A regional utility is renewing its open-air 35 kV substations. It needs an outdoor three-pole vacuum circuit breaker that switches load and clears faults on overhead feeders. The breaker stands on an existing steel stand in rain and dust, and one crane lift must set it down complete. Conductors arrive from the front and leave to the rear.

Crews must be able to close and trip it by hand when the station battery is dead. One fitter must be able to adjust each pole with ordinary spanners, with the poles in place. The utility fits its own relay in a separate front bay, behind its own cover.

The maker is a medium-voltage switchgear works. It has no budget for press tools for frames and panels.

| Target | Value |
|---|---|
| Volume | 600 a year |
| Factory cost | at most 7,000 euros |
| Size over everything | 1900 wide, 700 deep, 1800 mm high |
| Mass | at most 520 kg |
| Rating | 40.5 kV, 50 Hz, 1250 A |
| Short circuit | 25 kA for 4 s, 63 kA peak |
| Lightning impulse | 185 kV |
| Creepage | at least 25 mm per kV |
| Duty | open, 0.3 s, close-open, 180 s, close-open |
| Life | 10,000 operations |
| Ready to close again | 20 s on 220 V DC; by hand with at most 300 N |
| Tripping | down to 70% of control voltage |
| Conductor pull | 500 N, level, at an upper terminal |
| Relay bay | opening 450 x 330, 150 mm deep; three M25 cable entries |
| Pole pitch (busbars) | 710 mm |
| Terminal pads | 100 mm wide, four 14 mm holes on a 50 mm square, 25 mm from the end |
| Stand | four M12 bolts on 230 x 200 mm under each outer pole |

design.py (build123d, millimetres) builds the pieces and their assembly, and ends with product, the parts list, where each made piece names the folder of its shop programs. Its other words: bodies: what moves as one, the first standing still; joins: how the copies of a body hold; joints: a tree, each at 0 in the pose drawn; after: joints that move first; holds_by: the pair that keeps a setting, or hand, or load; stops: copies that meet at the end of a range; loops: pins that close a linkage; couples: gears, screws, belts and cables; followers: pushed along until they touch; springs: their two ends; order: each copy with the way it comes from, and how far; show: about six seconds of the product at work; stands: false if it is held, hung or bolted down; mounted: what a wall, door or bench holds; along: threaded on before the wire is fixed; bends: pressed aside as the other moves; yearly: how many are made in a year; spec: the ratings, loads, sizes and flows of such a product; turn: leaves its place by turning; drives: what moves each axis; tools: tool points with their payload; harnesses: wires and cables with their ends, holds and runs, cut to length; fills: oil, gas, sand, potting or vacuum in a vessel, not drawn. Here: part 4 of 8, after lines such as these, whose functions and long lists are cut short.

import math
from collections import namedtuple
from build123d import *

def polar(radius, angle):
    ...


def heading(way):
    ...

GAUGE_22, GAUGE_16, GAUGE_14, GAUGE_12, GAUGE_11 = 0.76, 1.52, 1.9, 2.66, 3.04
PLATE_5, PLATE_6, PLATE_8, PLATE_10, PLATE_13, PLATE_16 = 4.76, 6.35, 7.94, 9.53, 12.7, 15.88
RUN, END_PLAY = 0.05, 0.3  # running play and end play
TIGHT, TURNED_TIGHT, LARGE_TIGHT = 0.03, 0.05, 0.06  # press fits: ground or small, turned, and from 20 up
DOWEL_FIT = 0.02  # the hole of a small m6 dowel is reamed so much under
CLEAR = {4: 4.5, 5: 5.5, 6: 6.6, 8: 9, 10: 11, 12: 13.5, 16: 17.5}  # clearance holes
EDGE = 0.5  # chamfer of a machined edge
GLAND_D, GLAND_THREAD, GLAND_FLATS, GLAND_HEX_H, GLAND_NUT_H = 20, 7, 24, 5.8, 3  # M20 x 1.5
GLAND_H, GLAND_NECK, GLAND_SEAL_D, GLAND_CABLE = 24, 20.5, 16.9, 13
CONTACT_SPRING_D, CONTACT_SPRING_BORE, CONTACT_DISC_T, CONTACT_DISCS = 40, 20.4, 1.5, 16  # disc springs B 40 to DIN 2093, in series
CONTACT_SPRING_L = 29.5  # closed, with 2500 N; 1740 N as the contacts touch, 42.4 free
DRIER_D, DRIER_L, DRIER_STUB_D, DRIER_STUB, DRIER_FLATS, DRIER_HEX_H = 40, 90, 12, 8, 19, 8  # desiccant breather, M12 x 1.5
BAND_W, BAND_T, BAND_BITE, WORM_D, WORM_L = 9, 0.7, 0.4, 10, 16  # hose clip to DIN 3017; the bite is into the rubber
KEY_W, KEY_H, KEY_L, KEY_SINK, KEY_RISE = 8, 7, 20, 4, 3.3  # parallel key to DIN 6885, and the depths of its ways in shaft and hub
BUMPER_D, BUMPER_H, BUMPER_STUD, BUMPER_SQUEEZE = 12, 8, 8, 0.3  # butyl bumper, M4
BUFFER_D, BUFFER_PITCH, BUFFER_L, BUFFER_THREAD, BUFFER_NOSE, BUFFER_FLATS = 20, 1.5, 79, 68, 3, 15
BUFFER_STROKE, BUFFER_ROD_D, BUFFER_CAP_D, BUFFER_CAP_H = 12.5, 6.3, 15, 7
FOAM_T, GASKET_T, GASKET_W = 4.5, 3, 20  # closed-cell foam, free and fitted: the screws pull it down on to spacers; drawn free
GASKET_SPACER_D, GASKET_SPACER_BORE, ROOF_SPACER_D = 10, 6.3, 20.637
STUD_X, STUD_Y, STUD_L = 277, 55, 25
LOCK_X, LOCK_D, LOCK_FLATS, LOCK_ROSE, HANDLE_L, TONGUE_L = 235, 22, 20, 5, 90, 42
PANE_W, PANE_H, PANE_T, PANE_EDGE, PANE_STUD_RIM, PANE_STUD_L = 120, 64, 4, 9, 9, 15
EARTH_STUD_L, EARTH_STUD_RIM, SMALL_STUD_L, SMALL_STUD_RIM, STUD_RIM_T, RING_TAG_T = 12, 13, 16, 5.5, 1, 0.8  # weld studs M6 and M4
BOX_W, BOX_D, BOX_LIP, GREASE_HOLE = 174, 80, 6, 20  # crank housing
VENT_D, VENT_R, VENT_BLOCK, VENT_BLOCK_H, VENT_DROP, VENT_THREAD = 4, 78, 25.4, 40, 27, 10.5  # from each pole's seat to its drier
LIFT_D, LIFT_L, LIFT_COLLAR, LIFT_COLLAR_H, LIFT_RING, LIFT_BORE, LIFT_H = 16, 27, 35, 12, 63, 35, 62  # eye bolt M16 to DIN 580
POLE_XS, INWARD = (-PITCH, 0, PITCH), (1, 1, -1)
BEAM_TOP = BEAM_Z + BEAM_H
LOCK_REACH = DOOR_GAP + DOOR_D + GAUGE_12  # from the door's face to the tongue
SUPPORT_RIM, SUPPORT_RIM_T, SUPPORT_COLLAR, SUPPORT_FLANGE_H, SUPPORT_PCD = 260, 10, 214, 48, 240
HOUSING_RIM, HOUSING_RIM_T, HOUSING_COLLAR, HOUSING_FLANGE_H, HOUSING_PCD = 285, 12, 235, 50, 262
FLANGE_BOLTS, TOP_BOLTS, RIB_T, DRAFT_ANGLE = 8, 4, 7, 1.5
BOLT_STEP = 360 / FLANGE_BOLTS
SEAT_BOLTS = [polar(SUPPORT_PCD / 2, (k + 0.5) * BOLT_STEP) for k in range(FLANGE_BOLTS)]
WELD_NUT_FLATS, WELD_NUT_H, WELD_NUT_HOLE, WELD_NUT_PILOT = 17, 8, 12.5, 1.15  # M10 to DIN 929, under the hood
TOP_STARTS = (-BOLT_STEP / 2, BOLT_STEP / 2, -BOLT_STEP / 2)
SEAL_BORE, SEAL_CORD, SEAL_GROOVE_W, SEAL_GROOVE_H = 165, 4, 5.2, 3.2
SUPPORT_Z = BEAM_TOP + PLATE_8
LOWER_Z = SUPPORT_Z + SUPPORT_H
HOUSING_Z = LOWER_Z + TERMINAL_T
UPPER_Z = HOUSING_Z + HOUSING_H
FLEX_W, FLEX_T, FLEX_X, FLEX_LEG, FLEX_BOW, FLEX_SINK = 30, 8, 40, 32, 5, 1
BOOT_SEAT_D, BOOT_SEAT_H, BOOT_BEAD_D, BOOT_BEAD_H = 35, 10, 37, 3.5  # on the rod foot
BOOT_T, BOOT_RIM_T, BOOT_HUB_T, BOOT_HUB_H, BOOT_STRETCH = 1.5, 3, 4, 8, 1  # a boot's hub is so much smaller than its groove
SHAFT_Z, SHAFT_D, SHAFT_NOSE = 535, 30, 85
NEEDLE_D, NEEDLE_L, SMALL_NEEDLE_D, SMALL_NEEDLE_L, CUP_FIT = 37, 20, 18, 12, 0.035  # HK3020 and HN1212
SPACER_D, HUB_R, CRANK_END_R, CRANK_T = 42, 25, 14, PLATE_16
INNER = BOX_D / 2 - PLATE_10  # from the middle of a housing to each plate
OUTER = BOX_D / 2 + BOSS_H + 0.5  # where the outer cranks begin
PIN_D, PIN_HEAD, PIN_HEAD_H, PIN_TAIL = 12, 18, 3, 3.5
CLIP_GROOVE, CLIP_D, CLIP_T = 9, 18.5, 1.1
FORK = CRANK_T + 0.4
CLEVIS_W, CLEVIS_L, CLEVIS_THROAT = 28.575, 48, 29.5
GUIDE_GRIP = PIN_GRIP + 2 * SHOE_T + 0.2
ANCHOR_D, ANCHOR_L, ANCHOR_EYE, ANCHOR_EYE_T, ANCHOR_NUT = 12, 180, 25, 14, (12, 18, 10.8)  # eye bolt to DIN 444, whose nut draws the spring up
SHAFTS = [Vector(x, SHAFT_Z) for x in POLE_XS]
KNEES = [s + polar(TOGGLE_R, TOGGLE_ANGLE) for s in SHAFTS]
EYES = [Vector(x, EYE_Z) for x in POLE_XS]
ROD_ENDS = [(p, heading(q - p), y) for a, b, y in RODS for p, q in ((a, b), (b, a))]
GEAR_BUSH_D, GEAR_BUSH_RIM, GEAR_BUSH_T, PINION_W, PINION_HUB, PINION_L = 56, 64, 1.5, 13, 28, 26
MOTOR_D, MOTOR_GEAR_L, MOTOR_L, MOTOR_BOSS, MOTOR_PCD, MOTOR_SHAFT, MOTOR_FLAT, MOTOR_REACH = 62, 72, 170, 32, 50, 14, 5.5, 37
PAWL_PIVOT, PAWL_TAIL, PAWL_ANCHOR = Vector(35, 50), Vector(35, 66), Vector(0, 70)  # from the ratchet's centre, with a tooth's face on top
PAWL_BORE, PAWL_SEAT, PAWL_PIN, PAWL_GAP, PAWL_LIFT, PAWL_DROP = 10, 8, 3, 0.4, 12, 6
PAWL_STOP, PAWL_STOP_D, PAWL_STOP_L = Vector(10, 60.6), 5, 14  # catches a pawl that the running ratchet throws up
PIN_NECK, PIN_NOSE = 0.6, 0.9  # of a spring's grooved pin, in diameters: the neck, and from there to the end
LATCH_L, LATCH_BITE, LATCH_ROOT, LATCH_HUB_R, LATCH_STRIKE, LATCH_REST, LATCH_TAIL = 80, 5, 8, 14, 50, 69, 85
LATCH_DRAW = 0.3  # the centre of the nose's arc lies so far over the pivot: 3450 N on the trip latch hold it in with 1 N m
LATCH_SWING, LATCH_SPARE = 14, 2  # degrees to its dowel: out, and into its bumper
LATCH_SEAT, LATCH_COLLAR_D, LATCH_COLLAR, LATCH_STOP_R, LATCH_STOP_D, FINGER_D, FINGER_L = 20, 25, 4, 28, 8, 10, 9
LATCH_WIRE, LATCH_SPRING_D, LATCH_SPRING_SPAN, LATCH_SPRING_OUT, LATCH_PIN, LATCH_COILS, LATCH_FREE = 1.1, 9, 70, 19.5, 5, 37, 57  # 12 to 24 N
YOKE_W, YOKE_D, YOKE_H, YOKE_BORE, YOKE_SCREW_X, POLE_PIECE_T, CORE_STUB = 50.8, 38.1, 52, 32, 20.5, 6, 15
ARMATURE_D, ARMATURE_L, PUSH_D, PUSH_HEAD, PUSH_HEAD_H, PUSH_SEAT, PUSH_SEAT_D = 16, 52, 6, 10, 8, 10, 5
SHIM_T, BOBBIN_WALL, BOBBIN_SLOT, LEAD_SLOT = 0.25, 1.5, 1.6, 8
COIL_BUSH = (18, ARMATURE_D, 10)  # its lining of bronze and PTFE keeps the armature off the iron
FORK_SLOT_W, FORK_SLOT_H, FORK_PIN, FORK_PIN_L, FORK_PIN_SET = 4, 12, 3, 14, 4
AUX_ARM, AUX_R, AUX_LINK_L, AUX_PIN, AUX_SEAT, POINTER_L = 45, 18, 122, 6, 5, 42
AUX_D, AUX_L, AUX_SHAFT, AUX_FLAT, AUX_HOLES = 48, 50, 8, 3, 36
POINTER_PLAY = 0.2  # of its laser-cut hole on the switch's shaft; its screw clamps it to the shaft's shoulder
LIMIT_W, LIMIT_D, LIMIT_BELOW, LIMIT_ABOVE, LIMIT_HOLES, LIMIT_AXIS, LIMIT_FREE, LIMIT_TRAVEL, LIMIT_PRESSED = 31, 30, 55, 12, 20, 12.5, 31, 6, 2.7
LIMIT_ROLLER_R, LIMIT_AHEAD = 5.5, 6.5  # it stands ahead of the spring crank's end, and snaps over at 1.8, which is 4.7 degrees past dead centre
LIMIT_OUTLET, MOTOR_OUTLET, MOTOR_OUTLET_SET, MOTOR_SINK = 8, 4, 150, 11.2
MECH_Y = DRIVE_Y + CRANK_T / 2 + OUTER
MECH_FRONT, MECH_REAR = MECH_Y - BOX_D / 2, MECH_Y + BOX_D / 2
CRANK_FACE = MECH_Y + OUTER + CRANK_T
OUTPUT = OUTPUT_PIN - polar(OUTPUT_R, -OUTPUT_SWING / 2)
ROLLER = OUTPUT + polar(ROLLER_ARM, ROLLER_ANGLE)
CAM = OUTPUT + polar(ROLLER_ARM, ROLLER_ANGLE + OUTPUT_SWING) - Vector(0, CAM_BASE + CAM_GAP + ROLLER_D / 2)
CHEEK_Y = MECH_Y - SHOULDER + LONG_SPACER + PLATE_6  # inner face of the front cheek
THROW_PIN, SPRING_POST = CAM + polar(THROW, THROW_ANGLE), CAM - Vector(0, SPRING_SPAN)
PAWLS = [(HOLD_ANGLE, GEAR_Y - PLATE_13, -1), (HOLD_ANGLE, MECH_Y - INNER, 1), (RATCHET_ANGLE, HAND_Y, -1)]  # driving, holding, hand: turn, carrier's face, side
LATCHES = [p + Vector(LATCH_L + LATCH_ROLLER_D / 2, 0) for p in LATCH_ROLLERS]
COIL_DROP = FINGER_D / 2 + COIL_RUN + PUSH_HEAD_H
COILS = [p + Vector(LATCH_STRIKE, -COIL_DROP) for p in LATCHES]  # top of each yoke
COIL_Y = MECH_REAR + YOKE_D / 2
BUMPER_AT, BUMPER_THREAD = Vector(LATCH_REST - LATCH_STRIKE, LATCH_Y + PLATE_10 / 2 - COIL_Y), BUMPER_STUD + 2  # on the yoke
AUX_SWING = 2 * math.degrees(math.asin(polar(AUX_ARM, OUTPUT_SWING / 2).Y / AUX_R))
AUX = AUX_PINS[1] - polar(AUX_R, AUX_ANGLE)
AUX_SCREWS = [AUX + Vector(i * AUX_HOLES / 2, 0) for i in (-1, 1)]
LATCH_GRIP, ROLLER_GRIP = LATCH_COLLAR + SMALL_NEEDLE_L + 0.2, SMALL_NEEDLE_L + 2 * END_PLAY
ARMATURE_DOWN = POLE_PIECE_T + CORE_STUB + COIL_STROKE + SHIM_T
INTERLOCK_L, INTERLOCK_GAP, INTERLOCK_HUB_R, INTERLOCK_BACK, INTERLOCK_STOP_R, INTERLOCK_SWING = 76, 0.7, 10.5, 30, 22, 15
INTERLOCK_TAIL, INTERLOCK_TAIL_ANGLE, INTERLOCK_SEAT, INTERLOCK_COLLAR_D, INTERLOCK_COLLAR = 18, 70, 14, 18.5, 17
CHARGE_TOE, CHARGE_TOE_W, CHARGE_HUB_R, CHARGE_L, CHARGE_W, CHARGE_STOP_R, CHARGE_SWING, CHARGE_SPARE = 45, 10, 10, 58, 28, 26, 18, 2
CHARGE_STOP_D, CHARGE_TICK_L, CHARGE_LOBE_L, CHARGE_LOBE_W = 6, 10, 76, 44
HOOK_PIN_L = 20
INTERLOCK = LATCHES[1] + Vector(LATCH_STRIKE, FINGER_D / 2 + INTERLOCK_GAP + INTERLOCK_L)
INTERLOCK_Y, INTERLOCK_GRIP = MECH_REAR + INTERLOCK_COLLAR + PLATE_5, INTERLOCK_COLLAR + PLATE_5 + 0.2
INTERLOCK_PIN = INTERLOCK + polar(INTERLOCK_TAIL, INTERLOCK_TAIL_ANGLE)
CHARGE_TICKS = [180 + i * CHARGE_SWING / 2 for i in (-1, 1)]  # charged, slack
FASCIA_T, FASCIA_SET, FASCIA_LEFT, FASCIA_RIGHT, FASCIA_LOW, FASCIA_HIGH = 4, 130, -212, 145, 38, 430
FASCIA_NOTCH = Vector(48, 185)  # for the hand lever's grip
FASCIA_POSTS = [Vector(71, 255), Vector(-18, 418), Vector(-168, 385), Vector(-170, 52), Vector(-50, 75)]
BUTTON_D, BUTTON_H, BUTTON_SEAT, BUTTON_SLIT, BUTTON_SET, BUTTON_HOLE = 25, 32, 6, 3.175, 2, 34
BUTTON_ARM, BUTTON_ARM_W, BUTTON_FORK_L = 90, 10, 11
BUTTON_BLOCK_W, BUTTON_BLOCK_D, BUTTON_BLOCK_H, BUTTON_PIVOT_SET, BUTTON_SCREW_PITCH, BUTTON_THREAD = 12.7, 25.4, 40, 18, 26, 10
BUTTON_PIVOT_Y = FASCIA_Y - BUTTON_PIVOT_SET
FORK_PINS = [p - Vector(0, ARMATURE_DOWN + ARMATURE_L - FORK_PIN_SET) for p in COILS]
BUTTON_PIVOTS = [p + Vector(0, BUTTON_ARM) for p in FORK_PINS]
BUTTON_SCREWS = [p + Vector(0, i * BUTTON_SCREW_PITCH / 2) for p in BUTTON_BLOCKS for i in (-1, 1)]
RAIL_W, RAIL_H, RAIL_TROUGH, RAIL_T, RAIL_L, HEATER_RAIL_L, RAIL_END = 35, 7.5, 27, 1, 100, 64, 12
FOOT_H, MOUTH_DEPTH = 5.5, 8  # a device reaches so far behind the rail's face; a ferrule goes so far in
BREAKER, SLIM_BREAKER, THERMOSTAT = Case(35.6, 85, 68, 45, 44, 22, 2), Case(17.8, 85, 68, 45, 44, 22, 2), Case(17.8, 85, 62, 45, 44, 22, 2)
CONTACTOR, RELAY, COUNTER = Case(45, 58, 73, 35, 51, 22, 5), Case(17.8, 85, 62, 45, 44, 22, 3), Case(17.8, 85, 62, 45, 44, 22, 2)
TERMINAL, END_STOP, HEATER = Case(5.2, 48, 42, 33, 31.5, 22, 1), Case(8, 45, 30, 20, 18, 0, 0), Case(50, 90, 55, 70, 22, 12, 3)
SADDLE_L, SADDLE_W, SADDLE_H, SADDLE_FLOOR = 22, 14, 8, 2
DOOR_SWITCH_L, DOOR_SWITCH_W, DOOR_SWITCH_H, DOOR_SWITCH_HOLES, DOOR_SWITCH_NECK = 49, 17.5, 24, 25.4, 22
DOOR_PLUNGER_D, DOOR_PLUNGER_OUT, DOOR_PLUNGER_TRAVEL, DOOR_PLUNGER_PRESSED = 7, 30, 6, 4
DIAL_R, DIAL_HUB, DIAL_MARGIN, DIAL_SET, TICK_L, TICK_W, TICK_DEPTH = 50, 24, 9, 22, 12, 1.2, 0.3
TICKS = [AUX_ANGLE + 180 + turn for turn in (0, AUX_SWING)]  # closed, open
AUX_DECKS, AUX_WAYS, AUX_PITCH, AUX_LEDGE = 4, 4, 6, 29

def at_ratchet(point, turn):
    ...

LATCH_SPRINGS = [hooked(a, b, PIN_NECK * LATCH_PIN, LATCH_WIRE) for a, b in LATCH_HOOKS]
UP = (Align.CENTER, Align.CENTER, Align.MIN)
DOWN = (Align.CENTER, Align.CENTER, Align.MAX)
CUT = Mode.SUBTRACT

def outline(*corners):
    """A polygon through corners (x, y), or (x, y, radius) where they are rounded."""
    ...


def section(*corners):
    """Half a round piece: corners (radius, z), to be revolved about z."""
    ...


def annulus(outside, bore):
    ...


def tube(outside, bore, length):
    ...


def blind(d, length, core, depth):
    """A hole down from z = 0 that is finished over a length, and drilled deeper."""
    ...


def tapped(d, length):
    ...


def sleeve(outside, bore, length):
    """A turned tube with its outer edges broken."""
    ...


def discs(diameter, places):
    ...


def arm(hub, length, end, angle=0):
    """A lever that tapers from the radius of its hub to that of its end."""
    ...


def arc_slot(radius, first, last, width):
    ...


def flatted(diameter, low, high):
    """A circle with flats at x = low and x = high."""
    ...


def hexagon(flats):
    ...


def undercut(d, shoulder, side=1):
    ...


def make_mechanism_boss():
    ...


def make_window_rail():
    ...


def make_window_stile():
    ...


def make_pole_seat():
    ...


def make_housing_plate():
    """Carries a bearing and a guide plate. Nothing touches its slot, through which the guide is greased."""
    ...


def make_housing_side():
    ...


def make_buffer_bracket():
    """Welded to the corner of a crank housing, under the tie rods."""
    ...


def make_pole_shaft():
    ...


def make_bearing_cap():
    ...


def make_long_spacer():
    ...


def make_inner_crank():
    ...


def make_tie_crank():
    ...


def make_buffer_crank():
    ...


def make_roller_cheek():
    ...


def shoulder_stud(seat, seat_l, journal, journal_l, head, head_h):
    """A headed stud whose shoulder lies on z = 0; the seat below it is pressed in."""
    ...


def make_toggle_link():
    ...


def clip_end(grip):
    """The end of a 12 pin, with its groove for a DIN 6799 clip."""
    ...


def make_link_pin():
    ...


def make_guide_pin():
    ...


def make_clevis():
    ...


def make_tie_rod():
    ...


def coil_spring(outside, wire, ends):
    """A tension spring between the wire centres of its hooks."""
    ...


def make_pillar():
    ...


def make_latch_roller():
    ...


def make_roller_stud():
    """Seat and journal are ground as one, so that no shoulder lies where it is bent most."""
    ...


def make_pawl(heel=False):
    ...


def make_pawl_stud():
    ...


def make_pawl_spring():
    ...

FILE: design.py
def make_latch(length=LATCH_L):
    """A straight prop, which the roller's load doesn't bend; the arc of its nose has draw. Its tail falls on a bumper."""
    slot = (LATCH_SWING + LATCH_SPARE) / 2 - math.degrees((END_PLAY - RUN) / 2 / LATCH_STOP_R)
    tail = COIL_DROP - BUMPER_H + BUMPER_SQUEEZE
    with BuildPart() as latch:
        with BuildSketch() as plan:
            add(outline((-length - 1, LATCH_BITE), (0, LATCH_ROOT), (0, -LATCH_ROOT), (-length - 1, -LATCH_BITE)))
            add(discs(2 * length, [(0, LATCH_DRAW)]), mode=Mode.INTERSECT)
            add(arm(LATCH_HUB_R, LATCH_REST - BUMPER_D / 2 - 1, tail))
            add(arm(tail, LATCH_TAIL, tail))
            fillet(plan.vertices().sort_by_distance((-LATCH_HUB_R, 0, 0))[:2], 10)
            add(arc_slot(LATCH_STOP_R, slot, -slot, LATCH_STOP_D + END_PLAY), mode=CUT)
            add(discs(LATCH_PIN, [(LATCH_TAIL, 0)]), mode=CUT)
        extrude(amount=PLATE_10)
        Cylinder(LATCH_HUB_R, SMALL_NEEDLE_L - PLATE_10, align=DOWN)
        extrude(discs(FINGER_D, [(LATCH_STRIKE, 0)]), -FINGER_L)  # the coil strikes this finger
        Hole((SMALL_NEEDLE_D - CUP_FIT) / 2)
    return latch.part


def pivot_stud(seat, collar_d, collar, grip):
    """Pressed into the rear plate; a lever turns between its collar and a clip."""
    s = seat / 2
    with BuildPart() as stud:
        revolve(section(
            (0, -PLATE_10), (s - 0.3, -PLATE_10), (s, 1 - PLATE_10), (s, 0), (collar_d / 2, 0),
            (collar_d / 2, collar), ((PIN_D - RUN) / 2, collar), *clip_end(grip),
        ), Axis.Z)
    return stud.part


def make_latch_stud():
    with BuildPart() as stud:
        add(pivot_stud(LATCH_SEAT + LARGE_TIGHT, LATCH_COLLAR_D, LATCH_COLLAR, LATCH_GRIP))
        revolve(undercut(PIN_D - RUN, LATCH_COLLAR), Axis.Z, mode=CUT)
        revolve(undercut(LATCH_SEAT + LARGE_TIGHT, 0, -1), Axis.Z, mode=CUT)
    return stud.part


def make_latch_spring():
    return coil_spring(LATCH_SPRING_D, LATCH_WIRE, LATCH_SPRINGS[0])


def make_interlock_stud():
    return pivot_stud(INTERLOCK_SEAT + TURNED_TIGHT, INTERLOCK_COLLAR_D, INTERLOCK_COLLAR, INTERLOCK_GRIP)


def make_interlock_lever():
    """Stands on the closing latch's finger until the latch crank, fully open, pushes it aside: a closed breaker can't be fired again."""
    r, heel, low = INTERLOCK_HUB_R, FINGER_D / 2, -INTERLOCK_L - INTERLOCK_GAP - FINGER_D / 2 - 2
    with BuildPart() as lever:
        with BuildSketch():
            add(outline((-r, 0), (-r, -INTERLOCK_BACK, 20), (1 - heel, -INTERLOCK_L, 1), (heel, -INTERLOCK_L, 1), (heel, low, 1), (r, low, 2), (r, 0)))
            add(arm(r, INTERLOCK_TAIL, 6.5, INTERLOCK_TAIL_ANGLE))
            Circle(PIN_D / 2, mode=CUT)
            add(discs(LATCH_PIN, [INTERLOCK_PIN - INTERLOCK]), mode=CUT)
        extrude(amount=PLATE_5)
    return lever.part


def make_charge_pointer():
    """The spring crank's roller treads on its toe when the spring is charged; otherwise it drops to its stop by its own weight."""
    w, r, slack = CHARGE_W / 2, CHARGE_HUB_R, math.degrees((END_PLAY - RUN) / 2 / CHARGE_STOP_R)
    with BuildPart() as pointer:
        with BuildSketch():
            add(outline((0, r), (CHARGE_STOP_R + 6, w, 10), (CHARGE_L + 1, 0, 1), (CHARGE_STOP_R + 6, -w, 10), (0, -r)), rotation=CHARGE_TICKS[0])
            Circle(r)
            add(arm(CHARGE_TOE_W / 2, CHARGE_TOE + 2, CHARGE_TOE_W / 2))
            Circle(PAWL_BORE / 2, mode=CUT)
            add(arc_slot(CHARGE_STOP_R, 180 - CHARGE_SWING + slack, 180 + CHARGE_SPARE - slack, CHARGE_STOP_D + END_PLAY), mode=CUT)
        extrude(amount=PLATE_6)
    return pointer.part


def make_coil_yoke():
    with BuildPart() as yoke:
        Box(YOKE_W, YOKE_D, YOKE_H, align=DOWN)
        Hole(YOKE_BORE / 2)
        extrude(Plane.XZ * discs(CLEAR[5], [(i * YOKE_SCREW_X, -YOKE_H / 2) for i in (-1, 1)]), YOKE_D, both=True, mode=CUT)
        with BuildSketch(Plane.XZ):  # the leads slide in with the coil
            SlotCenterPoint((0, -YOKE_H), (0, -YOKE_H / 2), LEAD_SLOT)
        extrude(amount=-YOKE_D, mode=CUT)
        with Locations(BUMPER_AT):
            add(tapped(4, BUMPER_THREAD), mode=CUT)
    return yoke.part


def make_coil_core():
    with BuildPart() as core:
        Cylinder((YOKE_BORE + LARGE_TIGHT) / 2, POLE_PIECE_T, align=DOWN)
        chamfer(core.edges().sort_by(Axis.Z)[0], EDGE)
        Cylinder(ARMATURE_D / 2, POLE_PIECE_T + CORE_STUB, align=DOWN)
        Hole(PUSH_D / 2 + 0.1)
    return core.part


def make_coil_plug():
    return sleeve(YOKE_BORE + LARGE_TIGHT, COIL_BUSH[0], COIL_BUSH[2])


def make_bobbin():
    length = YOKE_H - 2 * POLE_PIECE_T
    with BuildPart() as bobbin:
        extrude(annulus(YOKE_BORE - 0.2, ARMATURE_D + 0.2), length / 2, both=True)
        extrude(annulus(YOKE_BORE, ARMATURE_D + 2 * BOBBIN_WALL), length / 2 - BOBBIN_WALL, both=True, mode=CUT)
        with BuildSketch(Plane.XY.offset(length / 2)):  # the winding's inner end comes out here
            SlotCenterPoint((0, YOKE_BORE / 2), (0, ARMATURE_D / 2 + BOBBIN_WALL + BOBBIN_SLOT), BOBBIN_SLOT)
        extrude(amount=-BOBBIN_WALL, mode=CUT)
    return bobbin.part


def make_winding():
    with BuildPart() as winding:  # 2580 turns of 0.224 wire: 88 ohms, 2.5 A at 220 V DC; 85 N at 70% of that, where the trip latch needs 61
        extrude(annulus(YOKE_BORE - 2, ARMATURE_D + 2 * BOBBIN_WALL), YOKE_H / 2 - POLE_PIECE_T - BOBBIN_WALL, both=True)
    return winding.part

def make_armature():
    with BuildPart() as armature:
        Cylinder(ARMATURE_D / 2 - RUN, ARMATURE_L, align=DOWN)
        chamfer(armature.edges().filter_by(GeomType.CIRCLE), EDGE)
        add(blind(PUSH_SEAT_D, PUSH_SEAT + 1, PUSH_SEAT_D - 0.2, PUSH_SEAT + 2), mode=CUT)
        with Locations((0, 0, -ARMATURE_L)):
            Box(FORK_SLOT_W, ARMATURE_D, FORK_SLOT_H, align=UP, mode=CUT)
        extrude(Plane.YZ * discs(FORK_PIN - DOWEL_FIT, [(0, FORK_PIN_SET - ARMATURE_L)]), ARMATURE_D, both=True, mode=CUT)
    return armature.part


def make_push_pin():
    with BuildPart() as pin:
        Cylinder(PUSH_HEAD / 2, PUSH_HEAD_H, align=UP)
        Cylinder(PUSH_D / 2, ARMATURE_DOWN, align=DOWN)
        Cylinder((PUSH_SEAT_D + TIGHT) / 2, ARMATURE_DOWN + PUSH_SEAT, align=DOWN)
        chamfer([pin.edges().sort_by(Axis.Z)[k] for k in (0, -1)], EDGE)
    return pin.part


def make_button():
    with BuildPart() as button:
        revolve(section((0, 0), (BUTTON_D / 2, 0), (BUTTON_D / 2, BUTTON_H, 3), (0, BUTTON_H)), Axis.Z)
        Box(BUTTON_SLIT, BUTTON_D, BUTTON_SEAT, align=UP, mode=CUT)
    return button.part


def make_button_lever():
    """A bell crank: a push on its button lifts the armature by the pin in its fork."""
    w, toe, slot, heel = BUTTON_ARM_W / 2, COIL_Y - BUTTON_PIVOT_Y, (FORK_PIN + END_PLAY) / 2, BUTTON_SET + BUTTON_SEAT
    fork = [(toe - w, w), (toe - w, slot + 1), (toe - 2, slot), (toe + BUTTON_FORK_L, slot)]
    with BuildPart() as lever:
        extrude(outline(
            (heel, heel, 6), (-heel, heel, 6), (-heel - w, 3 * w - BUTTON_ARM, 10), (toe + 2 * BUTTON_FORK_L, w - BUTTON_ARM),
            *[(y, z - BUTTON_ARM) for y, z in fork], *[(y, -z - BUTTON_ARM) for y, z in fork[::-1]], (heel, -2 * w - BUTTON_ARM, 2),
        ), GAUGE_11)
        Hole(AUX_PIN / 2)
    return lever.part


def make_button_block():
    with BuildPart() as block:
        Box(BUTTON_BLOCK_H, BUTTON_BLOCK_W, BUTTON_BLOCK_D, align=DOWN)
        extrude(Plane.XZ * discs(AUX_SEAT, [(0, -BUTTON_PIVOT_SET)]), BUTTON_BLOCK_W, both=True, mode=CUT)
        with GridLocations(BUTTON_SCREW_PITCH, 0, 2, 1):
            add(tapped(4, BUTTON_THREAD), mode=CUT)
    return block.part


def make_mechanism_cover():
    left, right, low, high, (x, z, _) = FASCIA_LEFT, FASCIA_RIGHT, FASCIA_LOW, FASCIA_HIGH, FASCIA_NOTCH
    with BuildPart() as cover:
        with BuildSketch():
            add(outline(*[(*p, 10) for p in ((left, low), (x, low), (x, z), (right, z), (right, high), (left, high))]))
            add(discs(BUTTON_HOLE, FORK_PINS), mode=CUT)
            add(discs(CLEAR[6], FASCIA_POSTS), mode=CUT)
            add(discs(CLEAR[4], BUTTON_SCREWS), mode=CUT)
        extrude(amount=FASCIA_T)
    return cover.part


def make_switch_packer():
    with BuildPart() as packer:
        with BuildSketch():
            RectangleRounded(LIMIT_W, 2 * LIMIT_ABOVE, 3)
        extrude(amount=PLATE_8)
        with GridLocations(LIMIT_HOLES, 0, 2, 1):
            Hole(CLEAR[4] / 2)
    return packer.part


def make_switch_link():
    with BuildPart() as link:
        extrude(arm(6.5, AUX_LINK_L, 6.5), GAUGE_11)
        with Locations((0, 0), (AUX_LINK_L, 0)):
            Hole(AUX_PIN / 2)
    return link.part


def make_link_stud():
    return shoulder_stud(AUX_SEAT, PLATE_5, AUX_PIN - RUN, GAUGE_11 + 2 * END_PLAY, 10, 2)


def make_position_pointer():
    """Turns the auxiliary switch; its tail shows closed or open."""
    room = (POINTER_PLAY - RUN) / 2
    with BuildPart() as pointer:
        with BuildSketch():
            add(arm(10, AUX_R, 6.5))
            add(arm(10, POINTER_L, 2, 180))
            add(flatted(AUX_SHAFT + 2 * room, -AUX_FLAT - room, AUX_FLAT + room), mode=CUT)
            add(discs(AUX_SEAT, [(AUX_R, 0)]), mode=CUT)
        extrude(amount=PLATE_5)
    return pointer.part


def make_position_dial():
    """One tick for closed, one for open."""
    first, last = TICKS[0] - DIAL_MARGIN, TICKS[1] + DIAL_MARGIN
    with BuildPart() as dial:
        with BuildSketch() as plan:
            with BuildLine():
                rim = CenterArc((0, 0), DIAL_R, first, last - first)
                Polyline(rim @ 1, (0, 0), rim @ 0)
            make_face()
            Circle(DIAL_HUB)
            fillet([v for v in plan.vertices() if v.Y > 1], 3)
            Circle(AUX_SHAFT / 2 + 1, mode=CUT)
            add(discs(CLEAR[4], [p - AUX for p in AUX_SCREWS]), mode=CUT)
        extrude(amount=GAUGE_16)
        with BuildSketch():
            with PolarLocations(DIAL_R - 2 - TICK_L / 2, 2, TICKS[0], AUX_SWING, endpoint=True):
                Rectangle(TICK_L, TICK_W)
        extrude(amount=TICK_DEPTH, mode=CUT)
    return dial.part


# Bought parts

HEXAGONS = {6: (10, 4), 8: (13, 5.3), 10: (16, 6.4), 12: (18, 7.5), 20: (30, 12.5)}  # across flats, height of a bolt's head
CONICAL = {8: (18, 8.4, 2), 10: (16, 10.5, 1.5)}  # spring washers keep the current joints and the backstop tight; drawn pressed flat
WASHERS = {4: (9, 4.3, 0.8), 6: (12, 6.4, 1.6), 10: (20, 10.5, 2), 12: (24, 13, 2.5)}
END_WASHER, THROW_WASHER, COVER_WASHER = (37, 13, 3), (24, 8.4, 2), (18, 6.4, 1.6)


def hex_head(flats, height):
    corner = flats / math.sqrt(3) + 0.01
    with BuildPart() as head:
        extrude(hexagon(flats), height)
        revolve(section((0, 0), (corner, 0), (corner, height - flats / 16), (flats / 2 - 0.2, height), (0, height)), Axis.Z, mode=Mode.INTERSECT)
    return head.part


def make_hex_bolt(d, length):
    with BuildPart() as bolt:
        add(hex_head(*HEXAGONS[d]))
        Cylinder(d / 2, length, align=DOWN)
    return bolt.part


def make_eye_bolt():
    r, wire = LIFT_D / 2, (LIFT_RING - LIFT_BORE) / 2
    with BuildPart() as bolt:
        revolve(section(
            (0, -LIFT_L), (r - 1, -LIFT_L), (r, 1 - LIFT_L), (r, 0), (LIFT_COLLAR / 2, 0),
            (LIFT_COLLAR / 2, 5, 2), (4, LIFT_COLLAR_H), (0, LIFT_COLLAR_H),
        ), Axis.Z)
        with BuildSketch(Plane.XZ), Locations((0, LIFT_H - wire / 2)):
            Circle(wire / 2)
        revolve(axis=Axis((0, 0, LIFT_H - LIFT_RING / 2), (1, 0, 0)))
    return bolt.part


def make_anchor_bolt():
    with BuildPart() as bolt:
        Cylinder(ANCHOR_D / 2, ANCHOR_L, align=DOWN)
        extrude(Plane.YZ * discs(ANCHOR_EYE, [(0, 0)]), ANCHOR_EYE_T / 2, both=True)
        extrude(Plane.YZ * discs(ANCHOR_D, [(0, 0)]), ANCHOR_EYE_T, both=True, mode=CUT)
    return bolt.part


def make_nut(d, flats, height):
    with BuildPart() as nut:
        add(hex_head(flats, height))
        Hole(d / 2)
    return nut.part


def make_weld_nut():
    with BuildPart() as nut:
        add(hex_head(WELD_NUT_FLATS, WELD_NUT_H))
        Cylinder(WELD_NUT_HOLE / 2 - RUN, WELD_NUT_PILOT, align=DOWN)
        Hole(5)  # M10
    return nut.part


def make_locking_nut(d, flats, hexagon_h, height):
    with BuildPart() as nut:
        add(hex_head(flats, hexagon_h))
        Cylinder(0.46 * flats, height, align=UP)
        Hole(d / 2)
    return nut.part


def make_flange_nut():
    with BuildPart() as nut:
        add(hex_head(18, 12))
        revolve(section((0, 0), (13, 0), (13, 1.8), (8.5, 3.8), (0, 3.8)), Axis.Z)
        Hole(6)  # M12
    return nut.part


def make_cap_screw(d, length):
    head, key = {4: (7, 3), 5: (8.5, 4), 6: (10, 5), 8: (13, 6), 10: (16, 8)}[d]
    with BuildPart() as screw:
        Cylinder(head / 2, d, align=UP)
        Cylinder(d / 2, length, align=DOWN)
        extrude(Plane.XY.offset(d) * hexagon(key), -0.55 * d, mode=CUT)
    return screw.part


def make_button_screw(d, length):
    with BuildPart() as screw:
        revolve(section((0, -length), (d / 2, -length), (d / 2, 0), (0.95 * d, 0), (0.95 * d, 0.55 * d, 0.45 * d), (0, 0.55 * d)), Axis.Z)
        extrude(Plane.XY.offset(0.55 * d) * hexagon(0.6 * d), -0.35 * d, mode=CUT)
    return screw.part


def make_countersunk_screw(d, length):
    with BuildPart() as screw:
        revolve(section((0, -length), (d / 2, -length), (d / 2, -0.62 * d), (1.12 * d, 0), (0, 0)), Axis.Z)
        extrude(hexagon(0.6 * d), -0.4 * d, mode=CUT)
    return screw.part


def make_set_screw(d, length):
    with BuildPart() as screw:
        Cylinder(d / 2, length, align=DOWN)
        extrude(hexagon(d / 2), -d / 2, mode=CUT)
    return screw.part


def make_dowel(d, length):
    with BuildPart() as dowel:
        Cylinder(d / 2, length, align=UP)
        chamfer(dowel.edges().filter_by(GeomType.CIRCLE), d / 10)
    return dowel.part


def make_standoff(d, flats, length):
    with BuildPart() as standoff:
        extrude(hexagon(flats), length)
        Cylinder(d / 2, 2 * d, align=DOWN)
        with Locations((0, 0, length)):
            Hole(d / 2, 2.5 * d)
    return standoff.part


def make_necked_pin(d, length):
    with BuildPart() as pin:
        add(make_dowel(d, length))
        revolve(Plane.XZ * discs(d / 2, [((PIN_NECK + 0.5) * d / 2, length - PIN_NOSE * d)]), Axis.Z, mode=CUT)
    return pin.part


def make_weld_stud(d, length):
    with BuildPart() as stud:
        Cylinder(d / 2, length, align=UP)
        chamfer(stud.edges().sort_by(Axis.Z)[-1], d / 12)
    return stud.part


def make_flanged_stud(d, length, rim):
    with BuildPart() as stud:
        add(make_weld_stud(d, length))
        Cylinder(rim / 2, STUD_RIM_T, align=UP)
    return stud.part


def make_clip():
    with BuildPart() as clip:
        extrude(annulus(CLIP_D, CLIP_GROOVE), CLIP_T)
        Box(CLIP_D, 0.84 * CLIP_GROOVE, 3 * CLIP_T, align=(Align.MIN, Align.CENTER, Align.CENTER), mode=CUT)
    return clip.part


def make_seal_ring(bore):
    with BuildPart() as ring:
        Torus((bore + SEAL_CORD) / 2, SEAL_CORD / 2)
    return ring.part


def make_motor_case():
    r = MOTOR_D / 2
    with BuildPart() as case:
        revolve(section(
            (0, 4), (MOTOR_BOSS / 2, 4), (MOTOR_BOSS / 2, 0), (r, 0, 1), (r, -MOTOR_GEAR_L),
            (r - 1, -MOTOR_GEAR_L), (r - 1, -MOTOR_L, 4), (0, -MOTOR_L),
        ), Axis.Z)
        with Locations((0, 0, 4)):
            Hole(MOTOR_SHAFT / 2, 24)
        with PolarLocations(MOTOR_PCD / 2, 4, 45):
            Hole(2.5, 12)  # M5
        extrude(Plane.XZ * discs(12, [(0, -MOTOR_OUTLET_SET)]), r + MOTOR_OUTLET)  # its leads leave here
    return case.part


def make_motor_shaft():
    with BuildPart() as shaft:
        with Locations((0, 0, -20)):
            Cylinder((MOTOR_SHAFT - RUN) / 2, 20 + MOTOR_REACH - PINION_L, align=UP)
        extrude(Plane.XY.offset(MOTOR_REACH) * flatted(MOTOR_SHAFT - RUN, -MOTOR_SHAFT, MOTOR_FLAT), -PINION_L)
    return shaft.part


def make_limit_switch():
    with BuildPart() as body:
        with Locations((0, -LIMIT_BELOW)):
            Box(LIMIT_W, LIMIT_BELOW + LIMIT_ABOVE, LIMIT_D, align=(Align.CENTER, Align.MIN, Align.MIN))
        fillet(body.edges().filter_by(Axis.Z), 2)
        with GridLocations(LIMIT_HOLES, 0, 2, 1):
            Hole(2.15)
        with Locations(Location((0, -LIMIT_BELOW, LIMIT_D / 2), (90, 0, 0))):
            Cylinder(8, 2 * LIMIT_OUTLET)  # its leads leave here
        with Locations(Location((0, LIMIT_ABOVE, LIMIT_AXIS), (90, 0, 0))):
            Cylinder(4 + RUN, 2 * (LIMIT_TRAVEL + 8), mode=CUT)
    return body.part


def make_limit_plunger():
    with BuildPart() as plunger:
        extrude(Plane.XZ.offset(8 - LIMIT_ABOVE) * discs(8, [(0, LIMIT_AXIS)]), LIMIT_ABOVE - LIMIT_FREE - 1.5)
        with Locations((0, LIMIT_FREE - LIMIT_ROLLER_R, LIMIT_AXIS)):
            Cylinder(LIMIT_ROLLER_R, 4)
    return plunger.part


def make_auxiliary_switch():
    with BuildPart() as body:
        Cylinder(AUX_D / 2, AUX_L, align=DOWN)
        for k in range(1, AUX_DECKS):
            extrude(Plane.XY.offset(-k * AUX_L / AUX_DECKS) * annulus(AUX_D + 1, AUX_D - 4), 1, both=True, mode=CUT)
        Box(AUX_LEDGE, AUX_WAYS * AUX_PITCH + 2, AUX_L, align=(Align.MAX, Align.CENTER, Align.MAX))
        with BuildSketch(Plane.YZ.offset(-AUX_LEDGE)):  # each deck has the terminals of a make and a break contact
            with Locations((0, -AUX_L / 2)), GridLocations(AUX_PITCH, AUX_L / AUX_DECKS, AUX_WAYS, AUX_DECKS):
                Circle(2)
        extrude(amount=MOUTH_DEPTH, mode=CUT)
        Hole(AUX_SHAFT / 2, AUX_L - 10)
        with GridLocations(AUX_HOLES, 0, 2, 1):
            Hole(2, 12)  # M4
    return body.part


def make_auxiliary_shaft():
    reach = CRANK_FACE - MECH_Y - INNER
    with BuildPart() as shaft:
        with Locations((0, 0, 10 - AUX_L)):
            Cylinder((AUX_SHAFT - RUN) / 2, AUX_L - 10 + reach - PLATE_5, align=UP)
        extrude(flatted(AUX_SHAFT - RUN, RUN / 2 - AUX_FLAT, AUX_FLAT - RUN / 2), reach - END_PLAY)
        with Locations((0, 0, reach)):
            Hole(2, 18)  # M4
    return shaft.part


def make_rail(length):
    """Hat rail 35 x 7.5 to EN 60715."""
    lip, out, t = RAIL_W / 2, RAIL_TROUGH / 2, RAIL_T
    half = [(out, 0), (out, RAIL_H - t), (lip, RAIL_H - t), (lip, RAIL_H), (out - t, RAIL_H), (out - t, t)]
    with BuildPart() as rail:
        extrude(Plane.YZ * outline(*half, *[(-y, z) for y, z in half[::-1]]), length / 2, both=True)
        with GridLocations(length - 2 * RAIL_END, 0, 2, 1):
            Hole(CLEAR[4] / 2)
    return rail.part


def rail_foot(case):
    """The lower part of a case, with its foot for the 35 rail and its terminal mouths above and below."""
    with BuildPart() as foot:
        with Locations((0, 0, -FOOT_H)):
            Box(case.width, case.height, case.shoulder + FOOT_H, align=UP)
        Box(case.width, RAIL_W - 3, FOOT_H, align=DOWN, mode=CUT)
        Box(case.width, RAIL_W + 0.2, RAIL_T + 0.2, align=DOWN, mode=CUT)
        if case.ways:
            with Locations((0, 0, case.mouth)), GridLocations(case.width / case.ways, case.height, case.ways, 2):
                Box(min(case.width / case.ways - 1.2, 8), 2 * MOUTH_DEPTH, 7, mode=CUT)
    return foot.part


def make_rail_device(case):
    with BuildPart() as device:
        add(rail_foot(case))
        Box(case.width, case.nose, case.depth, align=UP)
        chamfer(device.edges().filter_by(Axis.X).group_by(Axis.Z)[-1], 1.5)
        if case.ways:
            with Locations((0, 0, case.shoulder)), GridLocations(case.width / case.ways, case.height - MOUTH_DEPTH, case.ways, 2):  # terminal screws
                Hole(min(case.width / case.ways - 1.6, 6) / 2, 3)
                Box(3, 0.8, 8, mode=CUT)
    return device.part


def make_breaker(case):
    with BuildPart() as breaker:
        add(make_rail_device(case))
        with BuildSketch(Plane.YZ):  # toggle, switched on
            with Locations((-6, case.depth - 3)):
                add(arm(7, 14, 2.5, 50))
        extrude(amount=case.width / 2 - 3, both=True)
    return breaker.part


def make_thermostat():
    with BuildPart() as thermostat:
        add(make_rail_device(THERMOSTAT))
        with Locations((0, 0, THERMOSTAT.depth)), GridLocations(0, 20, 1, 2):  # knobs for temperature and humidity
            Cylinder(6, 4)
            Box(2, 11, 10)
    return thermostat.part


def make_operations_counter():
    with BuildPart() as counter:
        add(make_rail_device(COUNTER))
        with Locations((0, 6, COUNTER.depth)):
            Box(COUNTER.width - 3, 6, 2, mode=CUT)
    return counter.part


def make_heater():
    with BuildPart() as heater:
        add(rail_foot(HEATER))
        with GridLocations((HEATER.width - 2) / 6, 0, 7, 1):  # fins
            Box(2, HEATER.nose, HEATER.depth, align=UP)
    return heater.part


def make_door_switch():
    with BuildPart() as body:
        Box(DOOR_SWITCH_H, DOOR_SWITCH_L, DOOR_SWITCH_W, align=DOWN)
        fillet(body.edges().filter_by(Axis.Z), 3)
        extrude(Plane.YZ * discs(12, [(0, -DOOR_SWITCH_W / 2)]), DOOR_SWITCH_NECK)
        extrude(Plane.YZ * discs(DOOR_PLUNGER_D + 2 * RUN, [(0, -DOOR_SWITCH_W / 2)]), DOOR_SWITCH_NECK, mode=CUT)
        extrude(Plane.YZ.offset(-DOOR_SWITCH_H / 2) * discs(4, [(i * AUX_PITCH / 2, -DOOR_SWITCH_W / 2) for i in (-1, 1)]), MOUTH_DEPTH, mode=CUT)
        with GridLocations(0, DOOR_SWITCH_HOLES, 1, 2):
            Hole(2.1)
    return body.part


def make_door_plunger():
    with BuildPart() as plunger:
        extrude(
            Plane.YZ.offset(DOOR_PLUNGER_OUT) * discs(DOOR_PLUNGER_D, [(0, -DOOR_SWITCH_W / 2)]),
            DOOR_PLUNGER_TRAVEL - DOOR_PLUNGER_PRESSED - DOOR_PLUNGER_OUT,
        )
        fillet(plunger.edges().sort_by(Axis.X)[-1], 2)
    return plunger.part


def make_tie_saddle():
    """The wires lie along y; the tie passes under the two bridges."""
    with BuildPart() as saddle:
        Box(SADDLE_L, SADDLE_W, SADDLE_H, align=UP)
        fillet(saddle.edges().filter_by(Axis.Z), 3)
        with Locations((0, 0, SADDLE_FLOOR)):
            Box(9, SADDLE_W, SADDLE_H, align=UP, mode=CUT)
            Box(SADDLE_L, 6, SADDLE_H - SADDLE_FLOOR - 1.5, align=UP, mode=CUT)
        Hole(CLEAR[4] / 2)
    return saddle.part


def make_breather():
    """A drain and vent plug; its screen keeps insects out."""
    with BuildPart() as plug:
        add(hex_head(GLAND_FLATS, 10))
        Cylinder(GLAND_D / 2, GLAND_THREAD, align=DOWN)
        Cylinder(6, 2 * GLAND_THREAD + 2, mode=CUT)
        with Locations((0, 0, 6)), PolarLocations(0, 3):
            Cylinder(1.5, 2 * GLAND_FLATS, rotation=(90, 0, 0), mode=CUT)
    return plug.part


def make_lock_body():
    with BuildPart() as body:
        Cylinder(16, LOCK_ROSE, align=UP)
        extrude(flatted(LOCK_D, -LOCK_FLATS / 2, LOCK_FLATS / 2), 0.2 - LOCK_REACH)  # M22 x 1.5
        Hole(6)
        with BuildSketch(Plane.XY.offset(LOCK_ROSE)):  # the quarter turn
            add(arc_slot(11, -90, 0, 4 + RUN))
        extrude(amount=-3, mode=CUT)
    return body.part


def make_door_handle():
    with BuildPart() as handle:
        revolve(section(
            (0, -LOCK_REACH), (6 - RUN, -LOCK_REACH), (6 - RUN, LOCK_ROSE), (15, LOCK_ROSE),
            (15, LOCK_ROSE + 4), (10, LOCK_ROSE + 10), (10, 30), (0, 30),
        ), Axis.Z)
        extrude(Plane.XY.offset(28) * arm(12, HANDLE_L, 7, -90), 10)
        fillet(handle.edges().group_by(Axis.Z)[-1], 3)
        with Locations((0, -11, LOCK_ROSE)):
            Cylinder(2, 2.5, align=DOWN)
        with Locations((0, 0, -LOCK_REACH)):
            Box(8, 8, GAUGE_11 - END_PLAY, align=DOWN)
            Cylinder(3, 24, mode=CUT)  # M6
    return handle.part


def make_lock_tongue():
    """Its wings ride up behind the frame and draw the door in."""
    t, back = GAUGE_11, [(-18, 3), (-9, 0), (9, 0), (18, 3)]
    with BuildPart() as tongue:
        extrude(Plane.YZ.offset(-10) * outline(*back, *[(y, z + t) for y, z in back[::-1]]), TONGUE_L + 10)
        extrude(
            outline((-10, -9, 5), (8, -9), (20, -18, 5), (TONGUE_L, -18, 10), (TONGUE_L, 18, 10), (20, 18, 5), (8, 9), (-10, 9, 5)),
            3 * t, mode=Mode.INTERSECT,
        )
        Box(8 + RUN, 8 + RUN, 3 * t, mode=CUT)
    return tongue.part


def gland_hexagon(z, height):
    with BuildPart() as hexagon:
        with Locations((0, 0, z)):
            Cylinder(0.578 * GLAND_FLATS, height, align=UP)
        chamfer(hexagon.faces().sort_by(Axis.Z)[-1].edges(), 0.05 * GLAND_FLATS)
        with BuildSketch(Plane.XY.offset(z)):
            RegularPolygon(GLAND_FLATS / 2, 6, major_radius=False)
        extrude(amount=height, mode=Mode.INTERSECT)
    return hexagon.part


def make_cable_gland():
    """Entry thread below; above, the neck for the dome with the pocket of the seal."""
    r, neck, pocket, bore = GLAND_D / 2, GLAND_NECK / 2, GLAND_SEAL_D / 2, GLAND_CABLE / 2 + 0.4
    foot, top = -GLAND_THREAD, 0.66 * GLAND_H
    with BuildPart() as body:
        add(gland_hexagon(0, GLAND_HEX_H))
        revolve(section((0, foot), (r - 0.7, foot), (r, foot + 0.7), (r, 0.5), (neck, 0.5), (neck, top), (0, top)), Axis.Z)
        revolve(section((0, foot), (bore, foot), (bore, GLAND_HEX_H), (pocket, GLAND_HEX_H), (pocket, top), (0, top)), Axis.Z, mode=CUT)
    return body.part


def make_gland_seal():
    bore, r, cone, lip = GLAND_CABLE / 2, GLAND_SEAL_D / 2 - 0.05, 0.7 * GLAND_H, 0.93 * GLAND_H
    with BuildPart() as seal:
        revolve(section((bore, GLAND_HEX_H), (r, GLAND_HEX_H), (r, cone), (bore + 1.2, lip), (bore, lip)), Axis.Z)
    return seal.part


def make_gland_dome():
    """Its cone presses the lip of the seal on to the cable."""
    low, cone, lip = GLAND_HEX_H + 1, 0.7 * GLAND_H, 0.93 * GLAND_H
    r, neck, mouth = 0.48 * GLAND_FLATS, GLAND_NECK / 2 + 0.05, GLAND_CABLE / 2 + 0.7
    inside = [(neck, low), (neck, 0.67 * GLAND_H), (GLAND_SEAL_D / 2, cone + 0.1), (mouth, lip), (mouth, GLAND_H)]
    with BuildPart() as dome:
        add(gland_hexagon(low, 0.64 * GLAND_H - low))
        with BuildSketch(Plane.XZ):
            with BuildLine():
                Polyline((mouth + 0.5, GLAND_H), (0, GLAND_H), (0, low), (r, low), (r, cone))
                RadiusArc((r, cone), (mouth + 0.5, GLAND_H), -0.42 * GLAND_FLATS)
            make_face()
        revolve(axis=Axis.Z)
        revolve(section((0, low), *inside, (0, GLAND_H)), Axis.Z, mode=CUT)
    return dome.part


def make_contact_spring():
    """The discs touch at bore and rim in turn."""
    rim, bore, pitch, t = CONTACT_SPRING_D / 2, CONTACT_SPRING_BORE / 2, CONTACT_SPRING_L / CONTACT_DISCS, CONTACT_DISC_T
    disc = [(rim - 0.4, -pitch), (rim, -pitch), (rim, t - pitch), (bore + 0.4, 0), (bore, 0), (bore, -t)]
    with BuildPart() as stack:
        with BuildSketch(Plane.XZ), Locations(*[(0, k * pitch) for k in range(1, CONTACT_DISCS, 2)]):
            for side in (-1, 1):
                add(outline(*[(r, side * z) for r, z in disc]))
        revolve(axis=Axis.Z)
    return stack.part


def make_pole_drier():
    r = DRIER_D / 2
    with BuildPart() as drier:
        revolve(section((0, DRIER_HEX_H), (r, DRIER_HEX_H, 3), (r, DRIER_HEX_H + DRIER_L, 3), (0, DRIER_HEX_H + DRIER_L)), Axis.Z)
        extrude(hexagon(DRIER_FLATS), DRIER_HEX_H)
        extrude(annulus(DRIER_STUB_D, DRIER_STUB_D / 2), -DRIER_STUB)
        with Locations((0, 0, DRIER_HEX_H + DRIER_L)), PolarLocations(r / 2, 6):  # the air comes in here
            Hole(1.5, 3)
    return drier.part


def make_boot_clip():
    bore = BOOT_SEAT_D - BOOT_STRETCH + 2 * (BOOT_HUB_T - BAND_BITE)
    worm = Plane.XZ * Pos((bore + BAND_T + WORM_D) / 2, 0)
    with BuildPart() as clip:
        extrude(annulus(bore + 2 * BAND_T, bore), BAND_W / 2, both=True)
        extrude(worm * discs(WORM_D, [(0, 0)]), WORM_L / 2, both=True)
        extrude(worm * hexagon(7), WORM_L / 2 + 6)
    return clip.part


def make_key():
    with BuildPart() as key:
        with BuildSketch():
            SlotOverall(KEY_L, KEY_W)
        extrude(amount=KEY_H)
        chamfer(key.edges().filter_by(Plane.XY), 0.3)
    return key.part


def make_latch_bumper():
    with BuildPart() as bumper:
        revolve(section((0, -BUMPER_STUD), (2, -BUMPER_STUD), (2, 0), (BUMPER_D / 2, 0), (BUMPER_D / 2, BUMPER_H, 0.5), (0, BUMPER_H)), Axis.Z)  # M4
    return bumper.part


def make_buffer_body():
    with BuildPart() as body:
        Cylinder(BUFFER_D / 2 - BUFFER_PITCH, BUFFER_NOSE, align=DOWN)
        with Locations((0, 0, -BUFFER_NOSE)):
            Cylinder(BUFFER_D / 2, BUFFER_THREAD, align=DOWN)
        extrude(flatted(BUFFER_D - 2 * BUFFER_PITCH, -BUFFER_FLATS / 2, BUFFER_FLATS / 2), -BUFFER_L)
        Hole(BUFFER_ROD_D / 2 + 0.1, 2 * BUFFER_STROKE + 2)
    return body.part


def make_buffer_rod():
    with BuildPart() as rod:
        with Locations((0, 0, BUFFER_STROKE + BUFFER_NOSE)):
            Cylinder(BUFFER_ROD_D / 2, 2 * BUFFER_STROKE + BUFFER_NOSE, align=DOWN)
            Cylinder(BUFFER_CAP_D / 2, BUFFER_CAP_H, align=UP)
        chamfer(rod.edges().group_by(Axis.Z)[-1], 2)
    return rod.part


# Places


def front(point, y, turn=0):
    """A piece's z points to the front from the plane at y."""
    return Pos(point.X, y, point.Y) * Rot(90, 0, 0) * Rot(0, 0, turn)


def rear(point, y, turn=0):
    """A piece's z points to the rear from the plane at y."""
    return front(point, y, turn) * Rot(0, 180, 0)


def facing(side, point, y):
    return rear(point, y) if side > 0 else front(point, y)


def along(point, angle, y, by=0):
    """A piece's z lies in the linkage's plane, at that angle and so far from the point."""
    return front(point + polar(by, angle), y, angle - 90) * Rot(-90, 0, 0)


def between(ends, y):
    return along(ends[0], heading(ends[1] - ends[0]), y)


def up(z, turn=0):
    return Pos(0, 0, z) * Rot(0, 0, turn)


def down(z, turn=0):
    return up(z, turn) * Rot(0, 180, 0)


def around(pcd, count, start, place):
    return [Pos(polar(pcd / 2, start + k * 360 / count)) * place for k in range(count)]


def at_links(place, y=-FLEX_LEG / 2):
    return [Pos(i * FLEX_X, y) * place for i in (-1, 1)]


def in_poles(piece, *places):
    return [Pos(x, 0) * place * piece for x in POLE_XS for place in places]


if __name__ == "__main__":
    seat, button, tie_rod = make_pole_seat(), make_button(), make_tie_rod()
    boss, window_rail, window_stile, eye_bolt = make_mechanism_boss(), make_window_rail(), make_window_stile(), make_eye_bolt()
    housing_plate, housing_side, bracket = make_housing_plate(), make_housing_side(), make_buffer_bracket()
    pole_shaft, bearing_cap, long_spacer = make_pole_shaft(), make_bearing_cap(), make_long_spacer()
    inner_crank, tie_crank, buffer_crank, toggle_link, cheek = make_inner_crank(), make_tie_crank(), make_buffer_crank(), make_toggle_link(), make_roller_cheek()
    link_pin, guide_pin, clevis, pillar = make_link_pin(), make_guide_pin(), make_clevis(), make_pillar()
    pawl, pawl_stud, pawl_spring, link_stud = make_pawl(), make_pawl_stud(), make_pawl_spring(), make_link_stud()
    latch, latch_stud, latch_spring, latch_roller, roller_stud = make_latch(), make_latch_stud(), make_latch_spring(), make_latch_roller(), make_roller_stud()
    yoke, core, plug = make_coil_yoke(), make_coil_core(), make_coil_plug()
    bobbin, winding, armature, push_pin = make_bobbin(), make_winding(), make_armature(), make_push_pin()
    washer = {d: tube(*size) for d, size in WASHERS.items()}
    end_washer, clip, roof_stud = tube(*END_WASHER), make_clip(), make_weld_stud(12, STUD_L)
    bolt_6, bolt_10, bolt_12 = make_hex_bolt(6, 12), make_hex_bolt(10, 25), make_hex_bolt(12, 25)
    nut_4, thin_nut_12, buffer_nut = make_locking_nut(4, 7, 3.2, 5), make_nut(12, 18, 6), make_nut(20, 30, 10)
    bottle_stud, pane_stud = make_flanged_stud(4, SMALL_STUD_L, SMALL_STUD_RIM), make_flanged_stud(4, PANE_STUD_L, PANE_STUD_RIM)
    cover_spacer, pane_spacer = tube(GASKET_SPACER_D, GASKET_SPACER_BORE, GASKET_T), tube(GASKET_SPACER_D, WASHERS[4][1], GASKET_T - STUD_RIM_T)
    screw_10, screw_5, screw_4, short_screw_4 = make_cap_screw(10, 25), make_cap_screw(5, 45), make_cap_screw(4, 45), make_cap_screw(4, 16)
    rail_screw, motor_screw = make_button_screw(4, 6), make_countersunk_screw(5, 16)
    tail_pin, pawl_anchor, latch_pin, latch_anchor = (
        make_necked_pin(d, length)
        for d, length in ((PAWL_PIN, 12), (PAWL_PIN, 20), (LATCH_PIN, HOOK_PIN_L), (LATCH_PIN, 30))
    )
    stop_pin, pawl_stop = make_dowel(LATCH_STOP_D, 24), make_dowel(PAWL_STOP_D, PAWL_STOP_L)
    needle, small_needle = tube(NEEDLE_D, SHAFT_D, NEEDLE_L), tube(SMALL_NEEDLE_D, PIN_D, SMALL_NEEDLE_L)
    buffer_body, buffer_rod, rail = make_buffer_body(), make_buffer_rod(), make_rail(RAIL_L)
    terminal, end_stop, saddle = make_rail_device(TERMINAL), make_rail_device(END_STOP), make_tie_saddle()

    mech_shafts = (OUTPUT, CAM)
    caps = [facing(i, p, y + i * BOX_D / 2) for points, y in ((SHAFTS, 0), (mech_shafts, MECH_Y)) for i in (-1, 1) for p in points]
    shaft_ends = [rear(p, OUTER + 2 * CRANK_T) for p in SHAFTS] + [front(p, MECH_Y - OUTER - CRANK_T) for p in mech_shafts]
    shaft_ends += [rear(OUTPUT, CRANK_FACE), front(SPRING_POST, MECH_FRONT - END_PLAY)]
    pins = [front(p, FORK / 2 + PLATE_6, -90) for p in KNEES] + [front(p, y + CLEVIS_W / 2, -90) for p, _, y in ROD_ENDS] + [front(ROLLER, CHEEK_Y + FORK + PLATE_6, -90)]
    guide_pins = [front(p, GUIDE_GRIP / 2, -90) for p in EYES]

    vents = [Pos(x, -VENT_R) * up(BEAM_TOP, 90 - 90 * side) for x, side in zip(POLE_XS, INWARD)]
    latch_studs = [rear(p, MECH_REAR, 90) for p in LATCHES]
    pawls = [front(at_ratchet(PAWL_PIVOT, turn), y + side * (PAWL_GAP + PLATE_6 / 2) + PLATE_6 / 2, turn) for turn, y, side in PAWLS]
    foot_bolts = [Pos(p) * up(SUPPORT_Z + SUPPORT_RIM_T) for p in SEAT_BOLTS]
    flange_bolts = [
        *around(SUPPORT_PCD, FLANGE_BOLTS, BOLT_STEP / 2, down(LOWER_Z - SUPPORT_RIM_T)),
        *around(HOUSING_PCD, FLANGE_BOLTS, 0, up(HOUSING_Z + HOUSING_RIM_T)),
    ]
    top_bolts = [Pos(x, 0) * place for x, start in zip(POLE_XS, TOP_STARTS) for place in around(HOUSING_PCD, TOP_BOLTS, start, down(UPPER_Z - HOUSING_RIM_T))]
    coils = [Pos(p.X, COIL_Y, p.Y) for p in COILS]
    button_pivots = [Pos(p.X - GAUGE_11 / 2, BUTTON_PIVOT_Y, p.Y) * Plane.YZ.location for p in BUTTON_PIVOTS]
